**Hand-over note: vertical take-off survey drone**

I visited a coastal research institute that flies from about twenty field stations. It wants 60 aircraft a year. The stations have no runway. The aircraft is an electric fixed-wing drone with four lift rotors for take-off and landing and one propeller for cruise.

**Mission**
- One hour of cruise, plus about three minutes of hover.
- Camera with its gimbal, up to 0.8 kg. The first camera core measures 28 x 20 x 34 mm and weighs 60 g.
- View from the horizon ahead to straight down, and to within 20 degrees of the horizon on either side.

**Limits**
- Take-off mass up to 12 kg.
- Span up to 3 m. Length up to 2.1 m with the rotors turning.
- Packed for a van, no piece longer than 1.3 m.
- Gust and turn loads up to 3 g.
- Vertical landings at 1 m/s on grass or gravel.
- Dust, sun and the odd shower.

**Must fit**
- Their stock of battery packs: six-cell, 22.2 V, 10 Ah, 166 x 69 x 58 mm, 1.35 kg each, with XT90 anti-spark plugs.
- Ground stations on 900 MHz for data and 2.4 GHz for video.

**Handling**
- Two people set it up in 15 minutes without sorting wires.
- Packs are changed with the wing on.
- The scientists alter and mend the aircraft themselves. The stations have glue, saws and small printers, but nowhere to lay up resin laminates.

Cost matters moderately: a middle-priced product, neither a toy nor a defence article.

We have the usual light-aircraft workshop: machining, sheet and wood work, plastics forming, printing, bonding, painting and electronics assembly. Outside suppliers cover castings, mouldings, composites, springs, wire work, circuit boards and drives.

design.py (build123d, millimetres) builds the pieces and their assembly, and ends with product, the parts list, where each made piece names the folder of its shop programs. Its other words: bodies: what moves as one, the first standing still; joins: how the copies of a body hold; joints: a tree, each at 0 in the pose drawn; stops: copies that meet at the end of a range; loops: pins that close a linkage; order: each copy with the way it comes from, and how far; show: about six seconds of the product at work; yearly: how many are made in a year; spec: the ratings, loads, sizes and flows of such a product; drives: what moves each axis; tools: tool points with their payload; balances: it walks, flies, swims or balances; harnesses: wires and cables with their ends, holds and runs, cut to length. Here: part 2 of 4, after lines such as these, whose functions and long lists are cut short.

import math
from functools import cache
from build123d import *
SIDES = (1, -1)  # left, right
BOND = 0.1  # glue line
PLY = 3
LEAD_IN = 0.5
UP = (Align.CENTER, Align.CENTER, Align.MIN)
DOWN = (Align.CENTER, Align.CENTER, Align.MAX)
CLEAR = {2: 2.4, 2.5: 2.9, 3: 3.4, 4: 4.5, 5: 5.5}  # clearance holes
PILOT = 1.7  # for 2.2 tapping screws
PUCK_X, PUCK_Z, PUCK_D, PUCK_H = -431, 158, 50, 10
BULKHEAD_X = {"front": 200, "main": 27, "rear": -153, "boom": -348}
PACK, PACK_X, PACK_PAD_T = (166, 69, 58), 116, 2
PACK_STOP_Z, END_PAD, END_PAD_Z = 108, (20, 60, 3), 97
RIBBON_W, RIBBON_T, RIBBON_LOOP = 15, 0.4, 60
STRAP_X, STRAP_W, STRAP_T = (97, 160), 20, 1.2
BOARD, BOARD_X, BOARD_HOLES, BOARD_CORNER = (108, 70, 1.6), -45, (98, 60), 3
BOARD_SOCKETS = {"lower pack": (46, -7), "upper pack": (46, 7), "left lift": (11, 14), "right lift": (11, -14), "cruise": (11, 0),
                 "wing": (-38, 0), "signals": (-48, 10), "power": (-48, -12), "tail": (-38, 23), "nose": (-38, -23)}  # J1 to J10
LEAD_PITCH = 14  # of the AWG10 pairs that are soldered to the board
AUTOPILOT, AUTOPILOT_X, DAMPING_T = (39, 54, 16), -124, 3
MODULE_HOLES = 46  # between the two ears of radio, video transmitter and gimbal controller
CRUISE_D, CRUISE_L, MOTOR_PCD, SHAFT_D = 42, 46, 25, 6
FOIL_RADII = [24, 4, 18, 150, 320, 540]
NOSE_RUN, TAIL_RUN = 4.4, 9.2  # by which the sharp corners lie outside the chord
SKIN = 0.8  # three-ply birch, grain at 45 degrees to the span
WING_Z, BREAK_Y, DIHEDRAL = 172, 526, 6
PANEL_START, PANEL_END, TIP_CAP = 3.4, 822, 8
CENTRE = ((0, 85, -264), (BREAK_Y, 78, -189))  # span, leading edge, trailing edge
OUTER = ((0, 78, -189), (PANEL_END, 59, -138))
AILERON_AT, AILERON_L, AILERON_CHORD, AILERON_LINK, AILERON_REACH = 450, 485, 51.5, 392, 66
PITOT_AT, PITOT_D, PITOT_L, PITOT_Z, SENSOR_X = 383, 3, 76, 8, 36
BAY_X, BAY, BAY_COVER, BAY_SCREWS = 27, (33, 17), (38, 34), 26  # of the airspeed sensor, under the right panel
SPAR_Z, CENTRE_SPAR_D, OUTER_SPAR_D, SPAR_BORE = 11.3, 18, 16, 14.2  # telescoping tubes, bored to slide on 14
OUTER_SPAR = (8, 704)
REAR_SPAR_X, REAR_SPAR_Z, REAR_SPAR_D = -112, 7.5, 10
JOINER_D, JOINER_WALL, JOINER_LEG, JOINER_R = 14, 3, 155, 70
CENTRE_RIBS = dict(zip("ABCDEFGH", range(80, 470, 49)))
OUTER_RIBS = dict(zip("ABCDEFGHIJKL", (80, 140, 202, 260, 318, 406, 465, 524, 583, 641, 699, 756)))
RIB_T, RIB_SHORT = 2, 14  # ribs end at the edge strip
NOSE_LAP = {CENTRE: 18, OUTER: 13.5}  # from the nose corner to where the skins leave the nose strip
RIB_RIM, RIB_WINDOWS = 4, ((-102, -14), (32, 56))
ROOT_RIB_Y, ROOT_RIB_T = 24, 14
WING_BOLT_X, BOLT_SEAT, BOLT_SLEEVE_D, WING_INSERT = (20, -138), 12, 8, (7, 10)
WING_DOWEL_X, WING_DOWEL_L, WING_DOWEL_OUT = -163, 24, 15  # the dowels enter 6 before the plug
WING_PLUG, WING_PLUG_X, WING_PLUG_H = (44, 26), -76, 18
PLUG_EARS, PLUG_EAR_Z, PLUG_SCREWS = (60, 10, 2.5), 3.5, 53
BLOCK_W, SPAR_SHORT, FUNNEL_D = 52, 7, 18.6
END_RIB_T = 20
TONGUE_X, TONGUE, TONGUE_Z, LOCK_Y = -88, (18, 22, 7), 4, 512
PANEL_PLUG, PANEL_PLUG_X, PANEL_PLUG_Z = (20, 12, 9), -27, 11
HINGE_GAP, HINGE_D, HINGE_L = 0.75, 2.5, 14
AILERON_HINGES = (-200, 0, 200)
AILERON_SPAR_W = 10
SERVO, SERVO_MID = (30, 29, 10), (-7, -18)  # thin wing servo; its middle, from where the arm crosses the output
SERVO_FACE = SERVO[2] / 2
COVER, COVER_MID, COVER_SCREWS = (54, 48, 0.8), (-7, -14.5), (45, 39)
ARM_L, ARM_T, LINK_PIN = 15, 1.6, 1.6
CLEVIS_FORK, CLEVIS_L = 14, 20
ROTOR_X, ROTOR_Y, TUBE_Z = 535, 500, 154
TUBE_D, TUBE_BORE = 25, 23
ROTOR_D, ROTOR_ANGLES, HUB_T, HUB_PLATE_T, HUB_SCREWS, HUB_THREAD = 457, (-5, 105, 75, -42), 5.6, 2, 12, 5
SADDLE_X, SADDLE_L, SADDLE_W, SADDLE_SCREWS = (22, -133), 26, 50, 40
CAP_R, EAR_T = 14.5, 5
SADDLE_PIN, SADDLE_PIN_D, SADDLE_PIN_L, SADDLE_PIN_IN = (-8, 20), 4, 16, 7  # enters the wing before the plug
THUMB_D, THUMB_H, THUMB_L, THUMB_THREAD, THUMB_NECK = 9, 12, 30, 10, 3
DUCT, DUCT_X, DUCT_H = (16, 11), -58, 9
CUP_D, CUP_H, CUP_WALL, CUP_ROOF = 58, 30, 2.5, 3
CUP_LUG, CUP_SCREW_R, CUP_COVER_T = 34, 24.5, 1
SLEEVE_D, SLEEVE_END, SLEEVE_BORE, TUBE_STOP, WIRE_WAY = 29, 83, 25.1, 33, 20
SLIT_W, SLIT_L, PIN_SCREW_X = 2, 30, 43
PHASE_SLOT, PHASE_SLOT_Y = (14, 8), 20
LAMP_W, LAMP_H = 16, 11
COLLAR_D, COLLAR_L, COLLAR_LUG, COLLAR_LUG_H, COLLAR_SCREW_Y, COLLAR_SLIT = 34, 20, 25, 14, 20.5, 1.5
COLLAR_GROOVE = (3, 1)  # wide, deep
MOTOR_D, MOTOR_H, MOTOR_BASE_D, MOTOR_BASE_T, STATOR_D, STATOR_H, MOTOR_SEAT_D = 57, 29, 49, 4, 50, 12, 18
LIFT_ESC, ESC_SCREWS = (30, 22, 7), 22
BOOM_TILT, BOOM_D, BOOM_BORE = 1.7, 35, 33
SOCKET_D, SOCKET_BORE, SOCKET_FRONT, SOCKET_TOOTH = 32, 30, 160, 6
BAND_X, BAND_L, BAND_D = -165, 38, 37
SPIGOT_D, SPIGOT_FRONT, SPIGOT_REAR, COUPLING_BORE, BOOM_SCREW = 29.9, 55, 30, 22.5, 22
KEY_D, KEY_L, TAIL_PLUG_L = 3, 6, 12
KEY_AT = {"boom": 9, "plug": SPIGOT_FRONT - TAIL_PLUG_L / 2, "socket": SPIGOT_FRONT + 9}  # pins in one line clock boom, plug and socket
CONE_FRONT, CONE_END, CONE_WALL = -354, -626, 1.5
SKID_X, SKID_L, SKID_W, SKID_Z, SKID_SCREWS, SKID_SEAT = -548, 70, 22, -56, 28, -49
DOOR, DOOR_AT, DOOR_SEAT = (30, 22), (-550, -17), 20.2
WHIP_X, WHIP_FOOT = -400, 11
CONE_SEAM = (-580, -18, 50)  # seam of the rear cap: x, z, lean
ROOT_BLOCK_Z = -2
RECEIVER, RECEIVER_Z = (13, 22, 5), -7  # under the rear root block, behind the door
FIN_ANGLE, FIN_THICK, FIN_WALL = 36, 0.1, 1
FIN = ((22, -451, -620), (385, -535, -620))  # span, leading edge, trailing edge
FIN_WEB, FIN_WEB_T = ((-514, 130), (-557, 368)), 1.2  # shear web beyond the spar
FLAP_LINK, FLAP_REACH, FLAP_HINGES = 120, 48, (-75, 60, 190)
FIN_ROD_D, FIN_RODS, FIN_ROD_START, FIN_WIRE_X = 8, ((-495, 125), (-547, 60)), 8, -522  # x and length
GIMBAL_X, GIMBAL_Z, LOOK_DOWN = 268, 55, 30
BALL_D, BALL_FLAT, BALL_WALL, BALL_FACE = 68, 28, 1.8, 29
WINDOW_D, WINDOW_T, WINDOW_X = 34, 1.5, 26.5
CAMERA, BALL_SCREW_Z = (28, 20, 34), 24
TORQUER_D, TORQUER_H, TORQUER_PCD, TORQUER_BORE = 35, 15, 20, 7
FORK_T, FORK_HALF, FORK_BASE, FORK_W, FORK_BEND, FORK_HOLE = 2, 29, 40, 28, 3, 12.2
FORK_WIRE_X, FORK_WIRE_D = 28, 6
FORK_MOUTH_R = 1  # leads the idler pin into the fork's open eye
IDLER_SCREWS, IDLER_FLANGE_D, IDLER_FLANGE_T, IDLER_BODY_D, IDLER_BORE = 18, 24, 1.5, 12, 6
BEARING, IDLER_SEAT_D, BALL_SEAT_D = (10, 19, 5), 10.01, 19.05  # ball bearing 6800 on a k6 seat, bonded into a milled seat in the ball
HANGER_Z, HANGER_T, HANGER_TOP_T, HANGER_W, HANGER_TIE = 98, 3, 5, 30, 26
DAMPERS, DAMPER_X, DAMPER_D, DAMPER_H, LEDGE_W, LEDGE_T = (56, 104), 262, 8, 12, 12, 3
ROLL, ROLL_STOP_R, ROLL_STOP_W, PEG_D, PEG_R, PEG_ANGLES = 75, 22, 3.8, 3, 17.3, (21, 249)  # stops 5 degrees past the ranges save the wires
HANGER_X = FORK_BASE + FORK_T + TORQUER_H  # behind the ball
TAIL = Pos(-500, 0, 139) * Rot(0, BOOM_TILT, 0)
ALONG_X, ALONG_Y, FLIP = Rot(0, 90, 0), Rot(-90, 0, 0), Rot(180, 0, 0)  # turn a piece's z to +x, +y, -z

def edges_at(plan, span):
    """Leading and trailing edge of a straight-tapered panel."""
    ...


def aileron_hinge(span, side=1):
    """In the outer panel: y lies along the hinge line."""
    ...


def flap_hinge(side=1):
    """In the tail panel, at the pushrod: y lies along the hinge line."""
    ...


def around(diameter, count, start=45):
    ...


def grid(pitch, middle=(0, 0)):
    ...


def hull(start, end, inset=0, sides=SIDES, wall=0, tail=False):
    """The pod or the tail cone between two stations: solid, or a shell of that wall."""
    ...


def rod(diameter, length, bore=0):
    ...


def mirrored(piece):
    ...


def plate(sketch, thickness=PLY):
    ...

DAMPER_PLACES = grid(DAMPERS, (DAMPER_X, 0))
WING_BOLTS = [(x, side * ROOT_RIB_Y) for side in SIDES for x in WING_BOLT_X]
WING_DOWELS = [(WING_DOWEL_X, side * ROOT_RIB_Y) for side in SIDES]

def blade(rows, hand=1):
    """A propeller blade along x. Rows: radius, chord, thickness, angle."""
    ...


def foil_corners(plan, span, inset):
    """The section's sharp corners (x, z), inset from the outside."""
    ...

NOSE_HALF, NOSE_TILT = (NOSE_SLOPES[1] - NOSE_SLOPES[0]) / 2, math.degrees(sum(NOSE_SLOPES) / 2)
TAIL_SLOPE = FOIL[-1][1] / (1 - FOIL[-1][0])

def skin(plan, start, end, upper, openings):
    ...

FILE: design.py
def foil(plan, span, inset=SKIN + BOND, short=RIB_SHORT, behind=BOND):
    """The section as a flat sketch. It ends short of the trailing edge, and so far behind the nose strip; None keeps the nose."""
    corners = foil_corners(plan, span, inset)
    with BuildSketch() as sketch:
        Polygon(*[(p.X, p.Y) for p in corners], align=None)
        for corner, radius in zip(corners[1:], FOIL_RADII):
            fillet(sketch.vertices().sort_by_distance(corner)[0], max(radius - inset, 1))
        with Locations((edges_at(plan, span)[1] + short - 50, 0)):
            Rectangle(100, 100, mode=Mode.SUBTRACT)
        if behind is not None:
            with Locations(Pos(foil_corners(plan, span, 0)[2]) * Rot(0, 0, -NOSE_TILT)):
                Rectangle(2 * (NOSE_LAP[plan] * math.cos(NOSE_HALF) + (SKIN + BOND) * math.sin(NOSE_HALF) + behind), 60, mode=Mode.SUBTRACT)
    return sketch.sketch


def foil_block(plan, start, end, **how):
    with BuildPart() as part:
        loft([Plane.XZ.offset(-span) * foil(plan, span, **how) for span in (start, end)], ruled=True)
    return part.part


def rib_windows(plan, span, windows, rim=RIB_RIM):
    corners = foil_corners(plan, span, SKIN + rim)
    top = corners[2:] + corners[:1]

    def roof(x):
        return min(a.Y + (b.Y - a.Y) * (x - a.X) / (b.X - a.X) for a, b in zip(top, top[1:]))

    with BuildSketch() as sketch:
        for back, front in windows:
            Polygon((back, SKIN + rim), (front, SKIN + rim), (front, roof(front)), (back, roof(back)), align=None)
        fillet(sketch.vertices(), rim / 3)
    return sketch.sketch


SADDLE_BOLTS = [(x, ROTOR_Y + k * SADDLE_SCREWS / 2) for x in SADDLE_X for k in SIDES]
SADDLE_PINS = [(x + k * SADDLE_PIN[0], k * SADDLE_PIN[1]) for x, k in zip(SADDLE_X, SIDES)]  # from the tube's axis


def centre_openings(upper, side=1):
    """Holes in the centre skins, seen from above and drawn for the left half."""
    with BuildSketch() as sketch:
        if upper:
            with Locations(*WING_BOLTS[:2]):
                Circle(5.5)
            with Locations((TONGUE_X, LOCK_Y)):
                Circle(3.4)
        else:
            with Locations(*WING_BOLTS[:2], WING_DOWELS[0]):
                Circle(BOLT_SLEEVE_D / 2 + 0.3)
            with Locations(*[(x, ROTOR_Y + side * y) for x, y in SADDLE_PINS]):
                Circle(SADDLE_PIN_D / 2 + 0.7)
            with Locations(*SADDLE_BOLTS):
                Circle(CLEAR[4] / 2)
            with Locations((WING_PLUG_X, 0)):
                for size in (WING_PLUG, PLUG_EARS):
                    Rectangle(size[0] + 1, size[1] + 1)
            with Locations((DUCT_X, ROTOR_Y)):
                Rectangle(DUCT[0] + 1, DUCT[1] + 1)
    return sketch.sketch


def outer_openings(upper, side=1):
    """Cut-outs in the outer skins, seen from above and drawn for a left panel."""
    with BuildSketch() as sketch:
        with Locations(aileron_hinge(AILERON_AT) * Pos(HINGE_GAP - 40, 0, -SERVO_FACE)):
            Rectangle(80, AILERON_L + 3)
        if not upper:
            with Locations(aileron_hinge(AILERON_LINK) * Pos(AILERON_REACH, 0, -SERVO_FACE) * Pos(*COVER_MID)):
                RectangleRounded(41.4, 38.4, 5)
                with GridLocations(*COVER_SCREWS, 2, 2):
                    Circle(CLEAR[2] / 2)
        if not upper and side < 0:
            with Locations((BAY_X, PITOT_AT)):
                RectangleRounded(*BAY, 1.5)
                with GridLocations(1, BAY_SCREWS, 1, 2):
                    Circle(CLEAR[2] / 2)
    return sketch.sketch


@cache
def make_centre_top_skin_left():
    return skin(CENTRE, BOND, BREAK_Y, True, centre_openings(True))


def make_centre_top_skin_right():
    return mirrored(make_centre_top_skin_left())


def make_centre_bottom_skin_left():
    return skin(CENTRE, BOND, BREAK_Y, False, centre_openings(False))


def make_centre_bottom_skin_right():
    return mirrored(skin(CENTRE, BOND, BREAK_Y, False, centre_openings(False, -1)))


@cache
def make_outer_top_skin_left():
    return skin(OUTER, PANEL_START, PANEL_END, True, outer_openings(True))


def make_outer_top_skin_right():
    return mirrored(make_outer_top_skin_left())


def make_outer_bottom_skin_left():
    return skin(OUTER, PANEL_START, PANEL_END, False, outer_openings(False))


def make_outer_bottom_skin_right():
    return mirrored(skin(OUTER, PANEL_START, PANEL_END, False, outer_openings(False, -1)))


def spar_holes():
    with BuildSketch() as sketch:
        with Locations((0, SPAR_Z)):
            Circle(CENTRE_SPAR_D / 2 + BOND)
        with Locations((REAR_SPAR_X, REAR_SPAR_Z)):
            Circle(REAR_SPAR_D / 2 + BOND)
    return sketch.sketch


def make_centre_rib(letter):
    span = CENTRE_RIBS[letter] + RIB_T
    with BuildSketch() as sketch:
        add(foil(CENTRE, span))
        add(rib_windows(CENTRE, span, RIB_WINDOWS), mode=Mode.SUBTRACT)
        add(spar_holes(), mode=Mode.SUBTRACT)
    return plate(sketch.sketch, RIB_T)


def make_outer_rib(letter):
    span = OUTER_RIBS[letter] + RIB_T
    aileron_spar = AILERON_CHORD + HINGE_GAP + AILERON_SPAR_W + BOND
    back = edges_at(OUTER, span)[1] + aileron_spar + 12
    with BuildSketch() as sketch:
        add(foil(OUTER, span, short=aileron_spar) if abs(span - AILERON_AT) < AILERON_L / 2 else foil(OUTER, span))
        add(rib_windows(OUTER, span, [(back, -14), (14, 42)]), mode=Mode.SUBTRACT)
        if span < OUTER_SPAR[1]:
            with Locations((0, SPAR_Z)):
                Circle(OUTER_SPAR_D / 2 + BOND, mode=Mode.SUBTRACT)
    return plate(sketch.sketch, RIB_T)


def make_centre_block():
    """Between the root ribs: the left and right skins lap on to its rim, and its web backs the wing plug"""
    half, wall, ears = ROOT_RIB_Y - ROOT_RIB_T / 2 - BOND, 1.2, PLUG_EAR_Z + PLUG_EARS[2]
    with BuildPart() as room:
        extrude(Plane.XZ.offset(-wall / 2) * foil(CENTRE, half, SKIN + BOND + wall, 24, wall), half, dir=(0, 1, 0))
        with Locations((WING_PLUG_X, 0, WING_PLUG_H)):
            Box(WING_PLUG[0], 2 * half, 2, align=UP, mode=Mode.SUBTRACT)
            with GridLocations(WING_PLUG[0] - 2, 1, 2, 1):
                Box(2, 2 * half, 30, align=UP, mode=Mode.SUBTRACT)
        with Locations((WING_PLUG_X, 0, 0)):
            Box(PLUG_EARS[0] + 3, PLUG_EARS[1] + 3, WING_PLUG_H + 2, align=UP, mode=Mode.SUBTRACT)
    with BuildPart() as block:
        add(foil_block(CENTRE, 0, half))
        add(room.part, mode=Mode.SUBTRACT)
        mirror(about=Plane.XZ)
        extrude(Plane.XZ * spar_holes(), 20, both=True, mode=Mode.SUBTRACT)
        with Locations((WING_PLUG_X, 0, 0)):
            Box(WING_PLUG[0] + 0.4, WING_PLUG[1] + 0.4, WING_PLUG_H, align=UP, mode=Mode.SUBTRACT)
            Box(PLUG_EARS[0] + 0.4, PLUG_EARS[1] + 0.4, ears, align=UP, mode=Mode.SUBTRACT)
            with GridLocations(PLUG_SCREWS, 1, 2, 1):
                Cylinder(2, ears + 6.5, align=UP, mode=Mode.SUBTRACT)
    return block.part


def make_root_rib():
    """Takes the wing bolts into both spars"""
    span = ROOT_RIB_Y + ROOT_RIB_T / 2
    with BuildPart() as rib:
        with BuildSketch(Plane.XZ):
            add(foil(CENTRE, span))
            add(rib_windows(CENTRE, span, [(-215, -172), RIB_WINDOWS[0], (30, 66)], 2.5), mode=Mode.SUBTRACT)
            add(spar_holes(), mode=Mode.SUBTRACT)
        extrude(amount=ROOT_RIB_T / 2, both=True)
        with Locations(*[(x, 0, 50) for x in WING_BOLT_X]):
            CounterBoreHole(BOLT_SLEEVE_D / 2 + BOND, 5.3, 50 - BOLT_SEAT)
        with Locations(Pos(WING_DOWEL_X, 0, SKIN + BOND) * FLIP):
            CounterSinkHole(3.1, 3.1 + 2 * LEAD_IN, WING_DOWEL_OUT)
    return rib.part


def boom_block(side):
    """Hardpoint: leads the saddles' loads into both spars and takes the outer panel's tongue"""
    start = BREAK_Y - BLOCK_W
    with BuildPart() as block:
        add(foil_block(CENTRE, start, BREAK_Y))
        extrude(Plane.XZ * spar_holes(), SPAR_SHORT - BREAK_Y - BOND, mode=Mode.SUBTRACT)
        with Locations(Pos(0, BREAK_Y, SPAR_Z) * ALONG_Y):  # funnel that leads the joiner into the spar
            Cone(SPAR_BORE / 2, FUNNEL_D / 2, SPAR_SHORT, align=DOWN, mode=Mode.SUBTRACT)
        for windows, depth in (([(-156, -142), (31, 62)], BLOCK_W - 2), ([(-42, -13)], BLOCK_W - PANEL_PLUG[1]),
                               ([(-103, -73)], BLOCK_W - TONGUE[1] - 3), ([(-80, -30)], BLOCK_W / 2 - 6)):
            extrude(Plane.XZ.offset(-start) * rib_windows(CENTRE, BREAK_Y, windows, 1.5), -depth, mode=Mode.SUBTRACT)
        with Locations(*SADDLE_BOLTS):
            Cylinder(2.5, 8.5, align=UP, mode=Mode.SUBTRACT)
        with Locations(*[Pos(x, ROTOR_Y + side * y, SKIN + BOND) * FLIP for x, y in SADDLE_PINS]):
            CounterSinkHole(SADDLE_PIN_D / 2 + 0.15, SADDLE_PIN_D / 2 + 0.7, SADDLE_PIN_L - SADDLE_PIN_IN)
        with Locations((DUCT_X, ROTOR_Y, 0)):
            Box(DUCT[0] + 6.2, DUCT[1] + 4.2, 15, align=UP, mode=Mode.SUBTRACT)
        with Locations((PANEL_PLUG_X, BREAK_Y, PANEL_PLUG_Z)):
            Box(PANEL_PLUG[0] + 0.2, 40, PANEL_PLUG[2] + 0.2, mode=Mode.SUBTRACT)
        with Locations((TONGUE_X, BREAK_Y, TONGUE_Z + TONGUE[2] / 2)):
            Box(TONGUE[0] + 0.4, 2 * TONGUE[1] + 1, TONGUE[2] + 0.3, mode=Mode.SUBTRACT)
        with Locations((TONGUE_X, LOCK_Y, 40)):
            CounterBoreHole(CLEAR[3] / 2, 3.2, 40 - 14.5, 40 - TONGUE_Z)
    return block.part


def make_boom_block_left():
    return boom_block(1)


def make_boom_block_right():
    return mirrored(boom_block(-1))


@cache
def make_end_rib_left():
    """Root of the outer panel: its wedge fills the dihedral joint, its tongue locks the panel."""
    level = Rot(-DIHEDRAL, 0, 0)
    with BuildPart() as rib:
        add(foil_block(OUTER, 0, PANEL_START - BOND, inset=0, short=0, behind=None))
        add(foil_block(OUTER, 1, END_RIB_T))
        split(bisect_by=Plane(level * Pos(0, BOND, 0) * ALONG_Y))
        extrude(Plane.XZ.offset(-6) * rib_windows(OUTER, END_RIB_T, [(-150, -102), (-74, -42), (13, 62)], 1.5), -30, mode=Mode.SUBTRACT)
        with Locations(Pos(0, 0, SPAR_Z) * ALONG_Y):
            Hole(OUTER_SPAR_D / 2 + BOND)
        with BuildPart() as tongue:
            with Locations(level * Pos(TONGUE_X, 1 - TONGUE[1] / 2, TONGUE_Z)):
                Box(TONGUE[0], TONGUE[1] + 2, TONGUE[2], align=UP)
            chamfer(tongue.faces().sort_by(Axis.Y)[0].edges(), 1)
        with Locations(level * Pos(TONGUE_X, LOCK_Y - BREAK_Y, 0)):
            Hole(2)
        with Locations(level * Pos(PANEL_PLUG_X, 0, PANEL_PLUG_Z)):
            Box(PANEL_PLUG[0] + 0.2, 60, PANEL_PLUG[2] + 0.2, mode=Mode.SUBTRACT)
    return rib.part


def make_end_rib_right():
    return mirrored(make_end_rib_left())


@cache
def make_tip_cap_left():
    with BuildPart() as cap:
        loft([Plane.XZ.offset(-PANEL_END - out) * foil(OUTER, PANEL_END, inset, short, None)
              for out, inset, short in ((BOND, 0, 0), (TIP_CAP, 1, 9))], ruled=True)
        add(foil_block(OUTER, PANEL_END - 10, PANEL_END + 0.5))
        extrude(Plane.XZ.offset(-PANEL_END - TIP_CAP + 1.5) * rib_windows(OUTER, PANEL_END, [(-100, -46), (-44, -1), (1, 44)], 1.7), 30, mode=Mode.SUBTRACT)
    return cap.part


def make_tip_cap_right():
    return mirrored(make_tip_cap_left())


def make_joiner():
    rise = math.radians(DIHEDRAL)
    with BuildPart() as joiner:
        with BuildLine():
            FilletPolyline((0, -JOINER_LEG, 0), (0, 0, 0), (0, JOINER_LEG * math.cos(rise), JOINER_LEG * math.sin(rise)), radius=JOINER_R)
        with BuildSketch(Plane.XZ.offset(JOINER_LEG)):
            Circle(JOINER_D / 2)
            Circle(JOINER_D / 2 - JOINER_WALL, mode=Mode.SUBTRACT)
        sweep()
    return joiner.part


def make_sensor_frame():
    """Holds the probe, and takes the screws of the cover on which the sensor comes out"""
    with BuildPart() as frame:
        with BuildSketch(Plane.XY.offset(SKIN + BOND)):
            with Locations((1, 0)):
                RectangleRounded(BAY[0] + 6, BAY_COVER[1], 4)
            RectangleRounded(*BAY, 1.5, mode=Mode.SUBTRACT)
            with GridLocations(1, BAY_SCREWS, 1, 2):
                Circle(PILOT / 2, mode=Mode.SUBTRACT)
        extrude(amount=5.5)
        with Locations(Pos(BAY[0] / 2 + 0.5, 0, PITOT_Z) * ALONG_X):
            Cylinder(4, 10, align=UP)
            Cylinder(PITOT_D / 2 + BOND, 10, align=UP, mode=Mode.SUBTRACT)
    return frame.part


def make_sensor_cover():
    with BuildSketch() as sketch:
        RectangleRounded(*BAY_COVER, 3)
        with GridLocations(1, BAY_SCREWS, 1, 2):
            Circle(CLEAR[2] / 2, mode=Mode.SUBTRACT)
    return plate(sketch.sketch, COVER[2])


# ---------------------------------------------------------------- Control surfaces and their drives

def wing_top(x):
    """Height of the wing's top over the aileron's hinge line, x ahead of it."""
    return (AILERON_CHORD + TAIL_RUN + x) * TAIL_SLOPE - SERVO_FACE


AILERON_SECTION = [(-AILERON_CHORD, -SERVO_FACE), (-1.7, -SERVO_FACE), (-HINGE_GAP, -1.8), (-HINGE_GAP, 1.8),
                   (-2, wing_top(-2)), (-AILERON_CHORD, wing_top(-AILERON_CHORD))]
AILERON_SPAR_SECTION = [(x, SKIN + BOND - SERVO_FACE) for x in (HINGE_GAP, HINGE_GAP + AILERON_SPAR_W)] + \
                       [(x, wing_top(x) - SKIN - BOND) for x in (HINGE_GAP + AILERON_SPAR_W, HINGE_GAP)]


def hinged_strip(section):
    with BuildPart() as strip:
        with BuildSketch(Plane.XZ):
            Polygon(*section, align=None)
        extrude(amount=AILERON_L / 2, both=True)
        with Locations(*[Pos(0, y, 0) * ALONG_X for y in AILERON_HINGES]):
            Hole(HINGE_D / 2 + 0.05, HINGE_L + 1)
    return strip.part


def make_aileron():
    return hinged_strip(AILERON_SECTION)


def make_aileron_spar():
    return hinged_strip(AILERON_SPAR_SECTION)


def hinge_point(way):
    """One half of a pinned hinge point: the fixed half carries the pin, the moving half the fork."""
    with BuildPart() as half:
        with Locations(Pos(way * 1.3, 0, 0) * Rot(0, way * 90, 0)):
            Cylinder(HINGE_D / 2, HINGE_L - 1.3, align=UP)
        for y, width in [(0, 0.6)] if way > 0 else [(0.6, 0.5), (-0.6, 0.5)]:
            with BuildSketch(Plane.XZ.offset(y)):
                with Locations((way, 0)):
                    SlotCenterToCenter(2, 1.7)
            extrude(amount=width / 2, both=True)
        with Locations(ALONG_Y):
            Cylinder(0.4 if way > 0 else 0.43, 1.7, mode=Mode.ADD if way > 0 else Mode.SUBTRACT)
    return half.part


def make_servo():
    with BuildPart() as case:
        with Locations(SERVO_MID):
            Box(*SERVO)
        with Locations((SERVO_MID[0], -9)):
            Box(SERVO[0] + 10, 1.6, SERVO[2])  # lugs
        with Locations(ALONG_Y):
            Hole(2.55, 8)
    return case.part


def make_servo_arm():
    with BuildPart() as arm:
        with BuildSketch(Plane.XZ):
            Circle(3.5)
            Polygon((-3, 0), (-2.2, -ARM_L), (2.2, -ARM_L), (3, 0), align=None)
            with Locations((0, -ARM_L)):
                Circle(2.2)
                Circle(LINK_PIN / 2 + 0.04, mode=Mode.SUBTRACT)
        extrude(amount=ARM_T / 2, both=True)
        with Locations(ALONG_Y):
            Cylinder(2.5, 7.9, align=DOWN)  # splined output
    return arm.part


def servo_room():
    """Pocket for servo, lugs, arm and lead, with the pilots of the cover's screws."""
    with BuildPart() as room:
        with BuildSketch(Plane.XY.offset(SERVO_FACE + BOND)):
            for y, size in ((SERVO_MID[1], (SERVO[0] + 0.6, SERVO[1] + 0.6)), (-9, (SERVO[0] + 10.6, 2.2)),
                            (-1, (SERVO[0] - 4, 8)), (-36, (10, 14))):
                with Locations((SERVO_MID[0], y)):
                    Rectangle(*size)
        extrude(amount=-SERVO[2] - BOND)
        with Locations(*[(x, y, 2.5) for x, y in grid(COVER_SCREWS, COVER_MID)]):
            Cylinder(PILOT / 2, 10, align=DOWN)
    return room.part


def make_servo_frame():
    with BuildPart() as frame:
        with BuildSketch(Plane.XY.offset(SKIN + BOND - SERVO_FACE)):
            with Locations(COVER_MID):
                RectangleRounded(COVER[0] - 2, COVER[1] - 2, 3.5)
        extrude(amount=SERVO[2] + 0.8)
        add(servo_room(), mode=Mode.SUBTRACT)
    return frame.part


def make_servo_cover():
    with BuildSketch() as sketch:
        with Locations(COVER_MID):
            RectangleRounded(*COVER[:2], 4)
            with GridLocations(*COVER_SCREWS, 2, 2):
                Circle(CLEAR[2] / 2, mode=Mode.SUBTRACT)
        SlotOverall(20, 3.6, mode=Mode.SUBTRACT)
    return plate(sketch.sketch, COVER[2])


HORN_FOOT, HORN_X, HORN_HOLE = (22, 14), -16, 1.8


def make_horn():
    with BuildPart() as horn:
        with BuildSketch(Plane.XY.offset(-SERVO_FACE)):
            with Locations((HORN_X, 0)):
                RectangleRounded(*HORN_FOOT, 3)
        extrude(amount=-1.2)
        with BuildSketch(Plane.XZ):
            Polygon((-25, -SERVO_FACE - 1), (-1, -ARM_L - 2.4), (1.5, 2 - ARM_L), (-7, -SERVO_FACE - 1), align=None)
            with Locations((0, -ARM_L)):
                Circle(2.8)
                Circle(HORN_HOLE / 2, mode=Mode.SUBTRACT)
        extrude(amount=ARM_T / 2, both=True)
    return horn.part


def make_pushrod(reach):
    with BuildPart() as pushrod:
        Cylinder(1, reach - 2 * CLEVIS_FORK, align=DOWN)
    return pushrod.part


def make_clevis():
    with BuildPart() as clevis:
        with BuildSketch(Plane.XZ):
            with Locations((CLEVIS_FORK / 2, 0)):
                SlotCenterToCenter(CLEVIS_FORK, 3.6)
        extrude(amount=1.5, both=True)
        Box(2 * CLEVIS_FORK - 2, ARM_T + 0.3, 6, mode=Mode.SUBTRACT)
        with Locations(ALONG_Y):
            Cylinder(LINK_PIN / 2, 3)
        with Locations(Pos(CLEVIS_L, 0, 0) * ALONG_X):
            Cylinder(2, CLEVIS_L - CLEVIS_FORK, align=DOWN)
            Cylinder(1, CLEVIS_L - CLEVIS_FORK + 1, align=DOWN, mode=Mode.SUBTRACT)
    return clevis.part


# ---------------------------------------------------------------- Lift tubes

def make_lift_tube():
    with BuildPart() as tube:
        with BuildSketch(Plane.YZ):
            Circle(TUBE_D / 2)
            Circle(TUBE_BORE / 2, mode=Mode.SUBTRACT)
        extrude(amount=ROTOR_X - TUBE_STOP, both=True)
        with BuildSketch():
            with Locations((DUCT_X, 0)):
                RectangleRounded(DUCT[0] + 0.2, DUCT[1] + 0.2, 2)
            with GridLocations(2 * (ROTOR_X - PIN_SCREW_X), 1, 2, 1):
                Circle(1.05)
        extrude(amount=TUBE_D, mode=Mode.SUBTRACT)
    return tube.part


def saddle_profile(cap):
    """Across the tube; the cap is drawn ears down."""
    with BuildSketch() as sketch:
        Rectangle(SADDLE_W, 2 * (EAR_T if cap else WING_Z - TUBE_Z))
        if cap:
            Circle(CAP_R)
            fillet([v for v in sketch.vertices() if abs(v.X) < CAP_R and v.Y > 1], 3.1)
        Circle(TUBE_D / 2 + BOND, mode=Mode.SUBTRACT)
        Rectangle(60, 40, align=(Align.CENTER, Align.MAX), mode=Mode.SUBTRACT)
    return sketch.sketch


def make_saddle():
    """Bonded to the tube with its cap, on a flat table: its top sets the rotors' tilt."""
    with BuildPart() as saddle:
        extrude(Plane.YZ * saddle_profile(False), SADDLE_L / 2, both=True)
        with GridLocations(1, SADDLE_SCREWS, 1, 2):
            Hole(CLEAR[4] / 2)
        with Locations((*SADDLE_PIN, WING_Z - TUBE_Z)):
            Hole(SADDLE_PIN_D / 2 + 0.025, SADDLE_PIN_IN)
    return saddle.part


def make_saddle_cap():
    with BuildPart() as cap:
        extrude(Plane.YZ * saddle_profile(True), SADDLE_L / 2, both=True)
        with GridLocations(1, SADDLE_SCREWS, 1, 2):
            Hole(2)  # M4: a thumb screw is run through it, and then turns captive on its neck
    return cap.part


def make_thumb_screw():
    with BuildPart() as screw:
        Cylinder(THUMB_D / 2, THUMB_H, align=UP)
        Cylinder(THUMB_NECK / 2, THUMB_L, align=DOWN)
        with Locations((0, 0, -THUMB_L)):
            Cylinder(2, THUMB_THREAD, align=UP)
        chamfer(screw.edges().group_by(Axis.Z)[0] + screw.edges().group_by(Axis.Z)[-1], LEAD_IN)
    return screw.part


def cup_outline(lug=CUP_LUG):
    with BuildSketch() as sketch:
        Circle(CUP_D / 2)
        Rectangle(lug, CUP_H, align=(Align.MAX, Align.CENTER))
        fillet([v for v in sketch.vertices() if -CUP_D / 2 < v.X < 0], 7)
    return sketch.sketch


def cup_pocket():
    with BuildSketch() as sketch:
        Circle(CUP_D / 2 - CUP_WALL)
        with Locations(*around(2 * CUP_SCREW_R, 4)):
            Circle(3.5, mode=Mode.SUBTRACT)
        fillet([v for v in sketch.vertices() if abs(v.Y) > 1 and math.hypot(v.X, v.Y) > CUP_SCREW_R], 5.5)
    return sketch.sketch


def make_motor_mount():
    """A cup for the speed controller under the motor, on a slit sleeve for the 25 mm tube."""
    with BuildPart() as cup:
        extrude(cup_outline(), CUP_H / 2, both=True)
        with Locations(Pos(-SLEEVE_END, 0, 0) * ALONG_X):
            Cylinder(SLEEVE_D / 2, SLEEVE_END - CUP_LUG, align=UP)
        extrude(Plane.XY.offset(CUP_H / 2 - CUP_ROOF) * cup_pocket(), -CUP_H, mode=Mode.SUBTRACT)
        with Locations(Pos(-SLEEVE_END, 0, 0) * Rot(0, -90, 0)):
            CounterSinkHole(SLEEVE_BORE / 2, SLEEVE_BORE / 2 + LEAD_IN, SLEEVE_END - TUBE_STOP, 90)
            Hole(WIRE_WAY / 2, SLEEVE_END - 20)
        with BuildSketch():
            with Locations((-SLEEVE_END, 0)):
                SlotOverall(2 * SLIT_L, SLIT_W)
            with Locations((0, PHASE_SLOT_Y)):
                SlotOverall(*PHASE_SLOT)
            with Locations((-PIN_SCREW_X, 0)):
                Circle(1)  # M2 screw that clocks the mount on the tube
        extrude(amount=CUP_H, mode=Mode.SUBTRACT)
        with Locations(*[Pos(0, 0, CUP_H / 2 - CUP_ROOF) * FLIP * place for place in around(MOTOR_PCD, 4)]):
            CounterSinkHole(CLEAR[3] / 2, 3.4, CUP_ROOF, 90)
        with Locations(*[Pos(0, 0, -CUP_H / 2) * place for place in around(2 * CUP_SCREW_R, 4)]):
            Cylinder(1.25, 6, align=UP, mode=Mode.SUBTRACT)
            Cylinder(1.025, 8, align=UP, mode=Mode.SUBTRACT)
        with Locations((CUP_D / 2, 0, -CUP_H / 2)):
            Box(12, LAMP_W, LAMP_H, align=UP, mode=Mode.SUBTRACT)
    return cup.part


def make_lead_seal():
    """Closes the slot in the cup's roof round the motor's leads"""
    with BuildSketch() as sketch:
        SlotOverall(*PHASE_SLOT)
        SlotOverall(9.6, 3.2, mode=Mode.SUBTRACT)
    return plate(sketch.sketch, CUP_ROOF)


def make_mount_cover():
    """Carries and cools the speed controller, which comes down with it and lays the motor's screws bare."""
    with BuildSketch() as sketch:
        Circle(CUP_D / 2 - 0.5)
        with Locations(*around(2 * CUP_SCREW_R, 4)):
            Circle(CLEAR[2.5] / 2, mode=Mode.SUBTRACT)
        with GridLocations(ESC_SCREWS, 1, 2, 1):
            Circle(CLEAR[2.5] / 2, mode=Mode.SUBTRACT)
        with GridLocations(1, 38, 1, 2):  # drains
            SlotOverall(16, 2, mode=Mode.SUBTRACT)
    return plate(sketch.sketch, CUP_COVER_T)


def collar_outline(inset=0):
    with BuildSketch() as sketch:
        Circle(COLLAR_D / 2 - inset)
        Rectangle(COLLAR_LUG - inset, COLLAR_LUG_H - 2 * inset, align=(Align.MIN, Align.CENTER))
        fillet([v for v in sketch.vertices() if 0 < v.X < COLLAR_D / 2 - inset], 6.2 if inset else 3.2)
        fillet(sketch.vertices().group_by(Axis.X)[-1], 1)
    return sketch.sketch


def make_clamp_collar():
    with BuildPart() as collar:
        extrude(Plane.YZ * collar_outline(), COLLAR_L / 2, both=True)
        extrude(Plane.YZ * (collar_outline(-1) - collar_outline(COLLAR_GROOVE[1])), COLLAR_GROOVE[0] / 2, both=True, mode=Mode.SUBTRACT)
        with Locations(ALONG_X):
            Hole(SLEEVE_D / 2 + 0.025)
        with Locations((0, COLLAR_LUG, 0)):
            Box(COLLAR_L, COLLAR_LUG, COLLAR_SLIT, mode=Mode.SUBTRACT)
        with Locations(*[(k * COLLAR_L / 4, COLLAR_SCREW_Y, 0) for k in SIDES]):
            Cylinder(CLEAR[3] / 2, 20, align=UP, mode=Mode.SUBTRACT)
            Hole(1.5)
    return collar.part


def make_lift_motor_base():
    with BuildPart() as base:
        with BuildSketch():
            Circle(MOTOR_BASE_D / 2)
            with Locations(*around(MOTOR_BASE_D, 4, 0)):
                Circle(8.3, mode=Mode.SUBTRACT)  # open between the four arms
        extrude(amount=MOTOR_BASE_T)
        Cylinder(10, MOTOR_H - HUB_THREAD - 1, align=UP)  # bearing tube that carries the stator
        with Locations(*around(MOTOR_PCD, 4)):
            Hole(1.5, MOTOR_BASE_T)
        Hole(5.1)
    return base.part


def make_lift_motor_windings():
    with BuildPart() as stator:
        with Locations((0, 0, (MOTOR_BASE_T + MOTOR_H - 2.6) / 2)):
            Cylinder(STATOR_D / 2, STATOR_H)
            Cylinder(STATOR_D / 2 - 1, MOTOR_H - 3.4 - MOTOR_BASE_T)
            Hole(10)
            with PolarLocations(21, 12, 15):
                Box(15, 2, MOTOR_H, mode=Mode.SUBTRACT)  # between the coils
    return stator.part


MAGNET_BAND = (9.5, 12.5)  # the black flux ring between the bell's bright rims: from, high


def make_lift_motor_bell():
    with BuildPart() as bell:
        with Locations((0, 0, MOTOR_BASE_T + 0.5)):
            Cylinder(MOTOR_D / 2, MOTOR_H - MOTOR_BASE_T - 1.5, align=UP)
            chamfer(bell.edges().group_by(Axis.Z)[-1], 1.5)
            Cylinder(STATOR_D / 2 + 0.25, MOTOR_H - MOTOR_BASE_T - 3, align=UP, mode=Mode.SUBTRACT)
        with Locations((0, 0, MAGNET_BAND[0])):
            add(rod(MOTOR_D + 2, MAGNET_BAND[1], MOTOR_D - 3), mode=Mode.SUBTRACT)
        with BuildSketch(Plane.XY.offset(MOTOR_H)):
            with PolarLocations(17, 6, 30):
                RectangleRounded(14, 10, 2)  # air windows between six spokes
        extrude(amount=-3, mode=Mode.SUBTRACT)
        with Locations((0, 0, MOTOR_H)):
            Cylinder(MOTOR_SEAT_D / 2, HUB_THREAD + 0.5, align=DOWN)
            Cylinder(5, MOTOR_H - 0.5, align=DOWN)
            Cylinder(2, 5, align=UP)
            with GridLocations(HUB_SCREWS, 1, 2, 1):
                Hole(1.5, HUB_THREAD)
    return bell.part


def make_lift_rotor(hand):
    """18 x 6 inch; hand 1 turns anticlockwise, seen from above."""
    rows = [(9, 14, 4.5, 0), (32, 24, 4, 14), (70, 41, 3.6, 18), (120, 38, 3, 12), (180, 27, 2, 8), (ROTOR_D / 2, 11, 1, 6)]
    with BuildPart() as rotor:
        Cylinder(13, HUB_T, align=UP)
        with Locations(*[Pos(0, 0, HUB_T / 2 - 0.5) * Rot(0, 0, angle) for angle in (0, 180)]):
            add(blade(rows, hand))
        Hole(2.03)
        with GridLocations(HUB_SCREWS, 1, 2, 1):
            Hole(1.6)
    return rotor.part


def make_hub_plate():
    with BuildSketch() as sketch:
        Circle(11)
        with GridLocations(HUB_SCREWS, 1, 2, 1):
            Circle(CLEAR[3] / 2, mode=Mode.SUBTRACT)
    return plate(sketch.sketch, HUB_PLATE_T)


def make_lamp():
    with BuildPart() as lamp:
        Box(10, LAMP_W - 0.2, LAMP_H - 0.2, align=(Align.MIN, Align.CENTER, Align.CENTER))
        fillet(lamp.faces().sort_by(Axis.X)[-1].edges(), 4)
    return lamp.part


# ---------------------------------------------------------------- Boom and tail

PUCK_HOLE_X = PUCK_X - TAIL.position.X


def make_boom_socket():
    with BuildPart() as tube:
        with Locations(Pos(BAND_X, 0, 0) * ALONG_X):
            add(rod(SOCKET_D, SOCKET_FRONT - BAND_X, SOCKET_BORE))
        with Locations((PUCK_HOLE_X, 0, 0)):
            Cylinder(6, SOCKET_D, align=UP, mode=Mode.SUBTRACT)
        with Locations(Pos(BAND_X + BOOM_SCREW, 0, 0) * ALONG_Y):
            Hole(1.55)
        with BuildSketch():
            with Locations((BAND_X, 0)):  # keyway, with a lead-in
                SlotCenterToCenter(2 * KEY_AT["boom"] + 1, KEY_D + 0.1)
                RegularPolygon(KEY_D, 4)
            with Locations((BAND_X + KEY_AT["socket"], 0)):
                Circle(KEY_D / 2 + 0.025)
            with Locations((BULKHEAD_X["boom"] - TAIL.position.X - LEAD_IN, 0)):
                Rectangle(20, SOCKET_TOOTH + 0.1, align=(Align.MIN, Align.CENTER))
        extrude(amount=SOCKET_D, mode=Mode.SUBTRACT)
    return tube.part


def make_boom_coupling():
    """The band on the boom: bonded into the boom behind, plugged and screwed into the pod in front."""
    with BuildPart() as coupling:
        Cylinder(BAND_D / 2, BAND_L, align=DOWN)
        Cylinder(SPIGOT_D / 2, SPIGOT_FRONT, align=UP)
        Cylinder(BOOM_BORE / 2 - BOND, BAND_L + SPIGOT_REAR, align=DOWN)
        chamfer(coupling.edges().group_by(Axis.Z)[0] + coupling.edges().group_by(Axis.Z)[-1], LEAD_IN)
        Hole(COUPLING_BORE / 2)
        with Locations((0, 0, -4)):
            Cylinder(SOCKET_BORE / 2, BAND_L + SPIGOT_REAR, align=DOWN, mode=Mode.SUBTRACT)
        with Locations(Pos(0, 0, BOOM_SCREW) * ALONG_Y):
            Hole(1.5)
        with Locations(*[Pos(0, 0, KEY_AT[name]) * ALONG_X for name in ("boom", "plug")]):
            Cylinder(KEY_D / 2 + 0.025, SPIGOT_D, align=DOWN, mode=Mode.SUBTRACT)
    return coupling.part


def fin_section(span, inset=0, back=1):
    """Symmetric four-digit section; with an inset, the room inside it, as far back as that share of the chord."""
    front, rear = edges_at(FIN, span)
    chord = front - rear
    points = []
    for u in (back * share for share in (0.04, 0.1, 0.2, 0.35, 0.55, 0.78, 1)):
        half = 5 * FIN_THICK * chord * (0.2969 * u ** 0.5 - 0.126 * u - 0.3516 * u ** 2 + 0.2843 * u ** 3 - 0.1036 * u ** 4)
        points.append((front - u * chord - inset * (1 - u) ** 8, half + 0.45 * u - inset))
    with BuildSketch(Plane.XZ.offset(-span)) as sketch:
        with BuildLine():
            Spline(*points[::-1], (front - 1.5 * inset, 0), *[(x, -z) for x, z in points])
            Line(points[-1], (points[-1][0], -points[-1][1]))
        make_face()
    return sketch.sketch

@cache
def fin_body(start, end, inset=0, back=1):
    with BuildPart() as body:
        loft([fin_section(span, inset, back) for span in (start, end)], ruled=True)
    return body.part


@cache
def make_tail_panel_left():
    root, tip = FIN[0][0], FIN[1][0]
    servo = flap_hinge() * Pos(FLAP_REACH, 0, 0)
    with BuildPart() as room:
        add(fin_body(root + 2, tip - 2, FIN_WALL, 0.62))
        with Locations(servo * Pos(*COVER_MID)):
            Box(COVER[0] + 3, COVER[1] + 3, 30, mode=Mode.SUBTRACT)
        for x, length in FIN_RODS:
            with Locations((x, FIN_ROD_START + length / 2, 0)):
                Box(FIN_ROD_D + 2.4, length + 4, 30, mode=Mode.SUBTRACT)
        with Locations((FIN_RODS[1][0] - 10, FIN_ROD_START + FIN_RODS[1][1] / 2, 0)):  # solid behind the rear rod
            Box(20, FIN_RODS[1][1] + 4, 30, mode=Mode.SUBTRACT)
        with Locations(*[flap_hinge() * Pos(0, y, 0) for y in FLAP_HINGES]):
            Box(2 * HINGE_L, 6, 30, mode=Mode.SUBTRACT)
        with BuildSketch():
            Polygon(*[(x + FIN_WEB_T, y) for x, y in FIN_WEB], *FIN_WEB[::-1], align=None)
        extrude(amount=15, both=True, mode=Mode.SUBTRACT)
    with BuildPart() as part:
        add(fin_body(root, tip))
        split(bisect_by=Plane(flap_hinge() * Pos(HINGE_GAP, 0, 0) * ALONG_X))
        add(room.part, mode=Mode.SUBTRACT)
        with BuildSketch(Plane(servo * Pos(*COVER_MID, -SERVO_FACE))):
            RectangleRounded(COVER[0] + 0.6, COVER[1] + 0.6, 4)
        extrude(amount=-5, mode=Mode.SUBTRACT)
        with Locations(servo):
            add(servo_room(), mode=Mode.SUBTRACT)
        with Locations(servo * Pos(SERVO_MID[0], 8, 0) * ALONG_Y):  # lets the powder out of the outer bay
            Cylinder(3, 14, mode=Mode.SUBTRACT)
        for x, length in FIN_RODS:
            with Locations(Pos(x, FIN_ROD_START, 0) * ALONG_Y):
                Cylinder(FIN_ROD_D / 2 + BOND, length + 0.5, align=UP, mode=Mode.SUBTRACT)
        with Locations(*[Pos(x, root, 0) * ALONG_Y for x in (FIN_WIRE_X, FIN_RODS[0][0] + 16)]):
            Cylinder(4.5, 8, mode=Mode.SUBTRACT)
        with Locations(*[flap_hinge() * Pos(0, y, 0) * ALONG_X for y in FLAP_HINGES]):
            Hole(HINGE_D / 2 + 0.05, HINGE_L + 1)
    return part.part


def make_tail_panel_right():
    return mirrored(make_tail_panel_left())


@cache
def make_ruddervator_left():
    root, tip = FIN[0][0] + 2, FIN[1][0]
    with BuildPart() as room:
        add(fin_body(root - 3, tip - 90, FIN_WALL, 0.88))
        split(bisect_by=Plane(flap_hinge() * Pos(-4, 0, 0) * ALONG_X), keep=Keep.BOTTOM)
        with Locations(*[flap_hinge() * Pos(0, y, 0) for y in FLAP_HINGES]):
            Box(2 * HINGE_L - 4, 6, 30, mode=Mode.SUBTRACT)
    with BuildPart() as flap:
        add(fin_body(root, tip))
        for k in (0, 1, -1):  # bevelled nose
            split(bisect_by=Plane(flap_hinge() * Pos(-HINGE_GAP, 0, 1.8 * k) * Rot(0, 90 - 27 * k, 0)), keep=Keep.BOTTOM)
        with BuildSketch(Plane(flap_hinge() * Pos(HORN_X, 0, -SERVO_FACE))):  # seat of the horn
            RectangleRounded(*HORN_FOOT, 3)
        extrude(amount=SERVO_FACE - 0.7)
        add(room.part, mode=Mode.SUBTRACT)
        with Locations(*[flap_hinge() * Pos(0, y, 0) * ALONG_X for y in FLAP_HINGES]):
            Hole(HINGE_D / 2 + 0.05, HINGE_L + 0.3)
    return flap.part


def make_ruddervator_right():
    return mirrored(make_ruddervator_left())


def door_prism(grow):
    with BuildPart() as prism:
        with BuildSketch(Plane.XZ.offset(8)):
            with Locations(DOOR_AT):
                RectangleRounded(DOOR[0] + grow, DOOR[1] + grow, 3)
        extrude(amount=20)
    return prism.part


DOOR_SCREWS = [Pos(DOOR_AT[0] + k * (DOOR[0] / 2 - 4), -DOOR_SEAT, DOOR_AT[1] + 5) * Rot(90, 0, 0) for k in SIDES]
SKID_PLACES = [Pos(SKID_X + k * SKID_SCREWS / 2, 0, SKID_SEAT) * FLIP for k in SIDES]


def make_tail_cone():
    """Carries both panels on its two root blocks."""
    with BuildPart() as room:
        add(hull(CONE_END + 3, CONE_FRONT - 4, CONE_WALL, tail=True))
        with Locations(*[(x, 0, z) for (x, _), z in zip(FIN_RODS, (ROOT_BLOCK_Z, RECEIVER_Z))]):  # root blocks
            Box(FIN_ROD_D + 5, 60, 30, align=UP, mode=Mode.SUBTRACT)
        with Locations(*[(WHIP_X, 0, k * (WHIP_FOOT + 10)) for k in SIDES]):
            Cylinder(4.5, 20, mode=Mode.SUBTRACT)
        with Locations(*SKID_PLACES):
            Cylinder(3.5, 24, mode=Mode.SUBTRACT)
    with BuildPart() as lugs:  # behind the door's screws
        with Locations(*[(DOOR_AT[0] + k * (DOOR[0] / 2 - 2), -DOOR_SEAT, DOOR_AT[1] + 5) for k in SIDES]):
            Box(10, 14, 7)
        add(door_prism(0.6) - hull(DOOR_AT[0] - 26, DOOR_AT[0] + 26, CONE_WALL + BOND, tail=True), mode=Mode.SUBTRACT)
        split(bisect_by=Plane.XZ.offset(DOOR_SEAT - 0.8), keep=Keep.BOTTOM)
    with BuildPart() as seam:
        with Locations(Pos(CONE_SEAM[0], 0, CONE_SEAM[1]) * Rot(0, -CONE_SEAM[2], 0)):
            Box(0.8, 60, 140)
        add(hull(CONE_END - 2, DOOR_AT[0] + 26, 0.4, tail=True), mode=Mode.SUBTRACT)
        split(bisect_by=Plane.XY, keep=Keep.BOTTOM)
    with BuildPart() as cone:
        add(hull(CONE_END, CONE_FRONT, tail=True))
        add(seam.part, mode=Mode.SUBTRACT)
        with Locations(Pos(CONE_FRONT, 0, 0) * ALONG_X):
            Cylinder(BOOM_BORE / 2 - BOND, SPIGOT_REAR, align=UP)
        chamfer(cone.edges().group_by(Axis.X)[-1], LEAD_IN)
        with Locations(Rot(FIN_ANGLE, 0, 0), Rot(180 - FIN_ANGLE, 0, 0)):
            add(fin_body(FIN_ROD_START, FIN[0][0] - BOND))
        add(room.part, mode=Mode.SUBTRACT)
        with Locations(Pos(CONE_FRONT - 6, 0, 0) * ALONG_X):
            Cylinder(BOOM_BORE / 2 - 2.3, 50, align=UP, mode=Mode.SUBTRACT)
        with Locations(Rot(FIN_ANGLE, 0, 0), Rot(180 - FIN_ANGLE, 0, 0)):
            with Locations(*[Pos(x, FIN_ROD_START - BOND, 0) * ALONG_Y for x in (FIN_RODS[0][0], FIN_RODS[1][0], FIN_WIRE_X)]):
                Cylinder(FIN_ROD_D / 2 + BOND, 20, align=UP, mode=Mode.SUBTRACT)
        add(door_prism(0.6), mode=Mode.SUBTRACT)
        add(lugs.part)
        with Locations((WHIP_X, 0, 0)):
            Hole(2.1)
        with Locations(*SKID_PLACES, *DOOR_SCREWS):
            Hole(PILOT / 2, 11)
    return cone.part


def make_tail_door():
    with BuildPart() as door:
        add(hull(DOOR_AT[0] - 26, DOOR_AT[0] + 26, wall=CONE_WALL, tail=True))
        add(door_prism(0), mode=Mode.INTERSECT)
        with Locations(*DOOR_SCREWS):
            Cylinder(2.4, 3, align=UP, mode=Mode.SUBTRACT)
            Hole(CLEAR[2] / 2)
    return door.part


def make_tail_skid():
    with BuildPart() as skid:
        for z, shorter in ((SKID_Z, 12), (SKID_Z + 18, 0)):
            with BuildSketch(Plane.XY.offset(z)):
                with Locations((SKID_X, 0)):
                    SlotOverall(SKID_L - shorter, SKID_W - shorter / 2)
        loft()
        fillet(skid.edges().group_by(Axis.Z)[0], 2.5)
        add(hull(SKID_X - 52, SKID_X + 52, -BOND, tail=True), mode=Mode.SUBTRACT)
        with Locations(*SKID_PLACES):
            Cylinder(2.4, 10, align=UP, mode=Mode.SUBTRACT)
            Hole(CLEAR[2] / 2)
    return skid.part


def make_whip(points):
    """Wire aerial in its sleeve."""
    way = math.copysign(1, points[0][1])
    with BuildPart() as whip:
        with BuildLine(Plane.XZ):
            Spline(*points, tangents=[(0, way), (points[-1][0] - points[-2][0], points[-1][1] - points[-2][1])])
        with BuildSketch(Plane.XY.offset(points[0][1])):
            Circle(0.9)
        sweep()
        with BuildSketch(Plane.XY.offset(points[0][1])):
            Circle(2)
        extrude(amount=way * WHIP_FOOT - points[0][1])
    return whip.part


# ---------------------------------------------------------------- Gimbal

def make_gimbal_hanger():
    """Stands on four dampers round the ball, and carries the roll motor behind it"""
    x = GIMBAL_X - HANGER_X
    with BuildPart() as hanger:
        with BuildSketch(Plane.XY.offset(HANGER_Z)) as top:
            with Locations((x - HANGER_T, 0)):
                Rectangle(DAMPER_X + DAMPERS[0] / 2 - x, HANGER_W, align=(Align.MIN, Align.CENTER))
            with Locations((DAMPER_X, 0)):
                with GridLocations(DAMPERS[0], 1, 2, 1):
                    SlotCenterToCenter(DAMPERS[1], DAMPER_D + 2, rotation=90)
            fillet([v for v in top.vertices() if abs(abs(v.Y) - HANGER_W / 2) < 0.01 and v.X > x], 4)  # for the cutter
            with Locations((DAMPER_X, 0)):
                with GridLocations(1, 13, 1, 2):
                    SlotOverall(36, 5, mode=Mode.SUBTRACT)  # for cable ties
            with Locations(*DAMPER_PLACES):
                Circle(CLEAR[3] / 2, mode=Mode.SUBTRACT)
        extrude(amount=HANGER_TOP_T)
        with BuildSketch(Plane.YZ.offset(x)):
            with Locations((0, GIMBAL_Z)):
                Circle(HANGER_W / 2)
                Rectangle(HANGER_W, HANGER_Z - GIMBAL_Z, align=(Align.CENTER, Align.MIN))
                Circle(FORK_HOLE / 2 + 1, mode=Mode.SUBTRACT)
                with Locations(*around(TORQUER_PCD, 4)):
                    Circle(CLEAR[2] / 2, mode=Mode.SUBTRACT)
                with Locations(*[(side * 5.5, HANGER_TIE) for side in SIDES]):
                    SlotOverall(16, 3, rotation=90, mode=Mode.SUBTRACT)
        extrude(amount=-HANGER_T)
        fillet(hanger.edges().filter_by(Axis.Y).group_by(Axis.Z)[-1].sort_by(Axis.X)[0], 4)
        fillet(hanger.edges().filter_by(Axis.Y).sort_by_distance(Vector(x, 0, HANGER_Z))[0], 2)  # inside the bend
        with Locations((GIMBAL_X - FORK_BASE - FORK_T - LEAD_IN, 0, HANGER_Z)):  # the fork's stop screws meet this post
            Box(6, ROLL_STOP_W, HANGER_Z - GIMBAL_Z - ROLL_STOP_R + 3, align=(Align.MAX, Align.CENTER, Align.MAX))
    return hanger.part


def make_damper():
    with BuildPart() as damper:
        Cylinder(DAMPER_D / 2, DAMPER_H, align=UP)
        with Locations(FLIP, Pos(0, 0, DAMPER_H)):
            Hole(1.5, 4)
    return damper.part


def make_gimbal_stator():
    with BuildPart() as stator:
        Cylinder(TORQUER_D / 2, 5, align=UP)
        Cylinder(14, 9.5, align=UP)
        Hole(TORQUER_BORE / 2)
        with Locations(*around(TORQUER_PCD, 4)):
            Hole(1, 4.6)
    return stator.part


def make_gimbal_rotor():
    with BuildPart() as rotor:
        with Locations((0, 0, TORQUER_H)):
            Cylinder(TORQUER_D / 2, TORQUER_H - 5.3, align=DOWN)
            with Locations(*around(TORQUER_PCD, 4)):
                Hole(1, 4.6)
        Hole(14.1, 9.6)
        Hole(TORQUER_BORE / 2)
    return rotor.part


def make_gimbal_fork():
    with BuildPart() as fork:
        with BuildSketch():
            for grow, mode in ((FORK_T, Mode.ADD), (0, Mode.SUBTRACT)):
                RectangleRounded(2 * (FORK_BASE + grow), 2 * (FORK_HALF + grow), FORK_BEND + grow, mode=mode)
        extrude(amount=FORK_W / 2, both=True)
        with BuildSketch(Plane.XZ):
            with Locations((FORK_BASE, 0)):
                SlotCenterToCenter(2 * FORK_BASE, FORK_W)
            Circle(FORK_HOLE / 2, mode=Mode.SUBTRACT)
            with Locations((FORK_WIRE_X, 0)):
                Circle(FORK_WIRE_D / 2, mode=Mode.SUBTRACT)
        extrude(amount=FORK_BASE, both=True, mode=Mode.INTERSECT)
        with Locations((0, -FORK_HALF, 0)):  # the right eye is open to the front, so that the ball slides in with its idler pin
            Box(FORK_W, FORK_T, FORK_HOLE, align=(Align.MAX, Align.MAX, Align.CENTER), mode=Mode.SUBTRACT)
        fillet(fork.edges().filter_by(Axis.Y).group_by(Axis.Y)[0].group_by(Axis.X)[0], FORK_MOUTH_R)
        with Locations(Pos(FORK_BASE, 0, 0) * ALONG_X):
            Hole(TORQUER_BORE / 2, 3)
        with Locations(Pos(FORK_BASE, 0, 0) * ALONG_X, Pos(0, FORK_HALF, 0) * ALONG_Y):
            with Locations(*around(TORQUER_PCD, 4)):
                Hole(CLEAR[2] / 2, 3)
        with Locations(*[Pos(0, -FORK_HALF, k * IDLER_SCREWS / 2) * ALONG_Y for k in SIDES]):
            Hole(1, 3)
        with Locations(*[Pos(FORK_BASE, side * ROLL_STOP_R, 0) * ALONG_X for side in SIDES]):
            Hole(1, 3)
    return fork.part


def make_grommet():
    with BuildPart() as grommet:
        Cylinder(FORK_WIRE_D / 2, FORK_T)
        with Locations(*[(0, 0, k * (FORK_T + 0.8) / 2) for k in SIDES]):
            Cylinder(FORK_WIRE_D / 2 + 0.8, 0.8)
        Hole(2.1)
    return grommet.part


def make_edge_bush():
    with BuildPart() as bush:
        Cylinder(FORK_HOLE / 2 - BOND, FORK_T - 0.2, align=DOWN)
        Cylinder(7, 0.5, align=UP)
        Hole(5.5)
    return bush.part


IDLER_BODY_L = FORK_HALF + FORK_T - BALL_FLAT


def make_idler_pin():
    """Hollow stub axle for the ball's bearing; the camera's wires run through it."""
    with BuildPart() as pin:
        Cylinder(IDLER_FLANGE_D / 2, IDLER_FLANGE_T, align=DOWN)
        Cylinder(IDLER_BODY_D / 2, IDLER_BODY_L, align=UP)
        Cylinder(IDLER_SEAT_D / 2, IDLER_BODY_L + BEARING[2], align=UP)
        chamfer(pin.edges().group_by(Axis.Z)[-1], LEAD_IN)
        Hole(IDLER_BORE / 2)
        with GridLocations(1, IDLER_SCREWS, 1, 2):
            Hole(CLEAR[2] / 2)
    return pin.part


def ball_half(side):
    """The left half takes the pitch motor, the right half the bearing; the camera is clamped between them."""
    floor = FORK_HALF - TORQUER_H
    with BuildPart() as room:
        Sphere(BALL_D / 2 - BALL_WALL, rotation=(90, 0, 0))
        with Locations((WINDOW_X - 1.5 - 40, 0, 0)):
            Box(80, 2 * (BALL_FLAT - BALL_WALL), 80, mode=Mode.INTERSECT)
        Box(CAMERA[0] + 3.4, CAMERA[1] + 5, CAMERA[2] + 3.4, mode=Mode.SUBTRACT)
        with Locations(Pos(0, side * (floor - 2), 0) * Rot(-side * 90, 0, 0)):
            Cylinder(TORQUER_D / 2 + 2.2 if side > 0 else BEARING[1] / 2 + 2.5, 30, align=UP, mode=Mode.SUBTRACT)
        with Locations(*[Pos(0, 0, k * BALL_SCREW_Z) * ALONG_Y for k in SIDES]):
            Cylinder(3.7, BALL_D, mode=Mode.SUBTRACT)
    with BuildPart() as half:
        Sphere(BALL_D / 2, rotation=(90, 0, 0))
        with Locations((BALL_FACE - 40, side * BALL_FLAT / 2, 0)):
            Box(80, BALL_FLAT, 80, mode=Mode.INTERSECT)
        add(room.part, mode=Mode.SUBTRACT)
        Box(CAMERA[0] + 0.3, CAMERA[1], CAMERA[2] + 0.3, mode=Mode.SUBTRACT)
        with Locations((CAMERA[0] / 2, 0, 0)):
            Box(10, 15, 31, mode=Mode.SUBTRACT)  # for the lenses
        with Locations(Pos(WINDOW_X + WINDOW_T / 2, 0, 0) * ALONG_X):
            Cylinder(WINDOW_D / 2 - 1.5, 8, mode=Mode.SUBTRACT)
            Cylinder(WINDOW_D / 2 + BOND, WINDOW_T + 0.2, mode=Mode.SUBTRACT)
        with Locations(Pos(0, side * BALL_FLAT, 0) * Rot(-side * 90, 0, 0)):
            if side > 0:
                Hole(TORQUER_D / 2 + 0.6, BALL_FLAT - floor)
                with Locations(*around(TORQUER_PCD, 4)):
                    Hole(CLEAR[2] / 2)
            else:
                CounterBoreHole(BEARING[1] / 2 - 1, BALL_SEAT_D / 2, BEARING[2])
        if side > 0:
            with Locations(ALONG_Y):
                Hole(TORQUER_PCD / 2 + 2.6, floor - 2)  # room for the screws' heads
        else:
            with Locations(*[Rot(0, angle, 0) * Pos(PEG_R, -BALL_FLAT, 0) * ALONG_Y for angle in PEG_ANGLES]):
                Cylinder(PEG_D / 2, IDLER_BODY_L, align=DOWN)
        with Locations(*[Pos(0, -BALL_FLAT, k * BALL_SCREW_Z) * Rot(90, 0, 0) for k in SIDES]):
            CounterBoreHole(PILOT / 2 if side > 0 else CLEAR[2] / 2, 2.4, BALL_FLAT - 3, BALL_FLAT + 8)
    return half.part


def make_ball_left():
    return ball_half(1)


def make_ball_right():
    return ball_half(-1)


def make_camera():
    with BuildPart() as camera:  # daylight and thermal lens
        Box(*CAMERA)
        with Locations(*[Pos(CAMERA[0] / 2, 0, k * 7.8) * ALONG_X for k in SIDES]):
            Cylinder(7, 11, align=UP)
    return camera.part


# ---------------------------------------------------------------- Avionics

def make_power_board():
    with BuildSketch() as sketch:
        RectangleRounded(*BOARD[:2], BOARD_CORNER)
        with GridLocations(*BOARD_HOLES, 2, 2):
            Circle(1.6, mode=Mode.SUBTRACT)
        for x, y in (BOARD_SOCKETS["upper pack"], BOARD_SOCKETS["left lift"]):
            with Locations(*[(x, side * (y + k * LEAD_PITCH)) for side in SIDES for k in (0, 1)]):
                Circle(2.2, mode=Mode.SUBTRACT)
    return plate(sketch.sketch, BOARD[2])


PACK_PAD_L = 70


def make_pack_pad():
    return block((PACK_PAD_L, PACK[1] - 6, PACK_PAD_T), 5)  # two under each pack, its ribbon between them


def make_end_pad():
    return block(END_PAD, 3)  # takes up the packs' scatter in length


def make_damping_pad():
    return block((*AUTOPILOT[:2], DAMPING_T), 3)


# ---------------------------------------------------------------- Bought units

def block(size, radius=1.5):
    with BuildPart() as part:
        Box(*size, align=UP)
        fillet(part.edges().filter_by(Axis.Z), radius)
    return part.part


def make_module(size):
    """A shielded circuit board with two ears."""
    with BuildPart() as module:
        add(block(size))
        with BuildSketch():
            SlotCenterToCenter(MODULE_HOLES, 7)
        extrude(amount=BOARD[2])
        with GridLocations(MODULE_HOLES, 1, 2, 1):
            Hole(1.6)
    return module.part


def make_lift_controller():
    with BuildPart() as controller:
        add(block(LIFT_ESC))
        with GridLocations(ESC_SCREWS, 1, 2, 1):
            Hole(1.25, 4)
    return controller.part


def make_battery():
    with BuildPart() as pack:
        Box(*PACK)
        fillet(pack.edges().filter_by(Axis.X), 3)
    return pack.part


def make_strap():
    size = PACK[1], 2 * (PACK[2] + PACK_PAD_T) + PLY
    with BuildPart() as strap:
        with BuildSketch(Plane.YZ):
            RectangleRounded(size[0] + 2 * STRAP_T, size[1] + 2 * STRAP_T, STRAP_T)
            Rectangle(*size, mode=Mode.SUBTRACT)
        extrude(amount=STRAP_W / 2, both=True)
    return strap.part


def make_pull_ribbon():
    """Round a pack's middle, so that it rises level; the finger loop lies flat on top."""
    with BuildPart() as ribbon:
        with BuildSketch(Plane.YZ):
            RectangleRounded(PACK[1] + 2 * RIBBON_T, PACK[2] + 2 * RIBBON_T, 3 + RIBBON_T)
            with Locations((0, PACK[2] / 2 + 2 * RIBBON_T)):
                SlotOverall(RIBBON_LOOP, 3 * RIBBON_T)
                SlotOverall(RIBBON_LOOP - 2 * RIBBON_T, RIBBON_T, mode=Mode.SUBTRACT)
            RectangleRounded(*PACK[1:], 3, mode=Mode.SUBTRACT)
        extrude(amount=RIBBON_W / 2, both=True)
    return ribbon.part
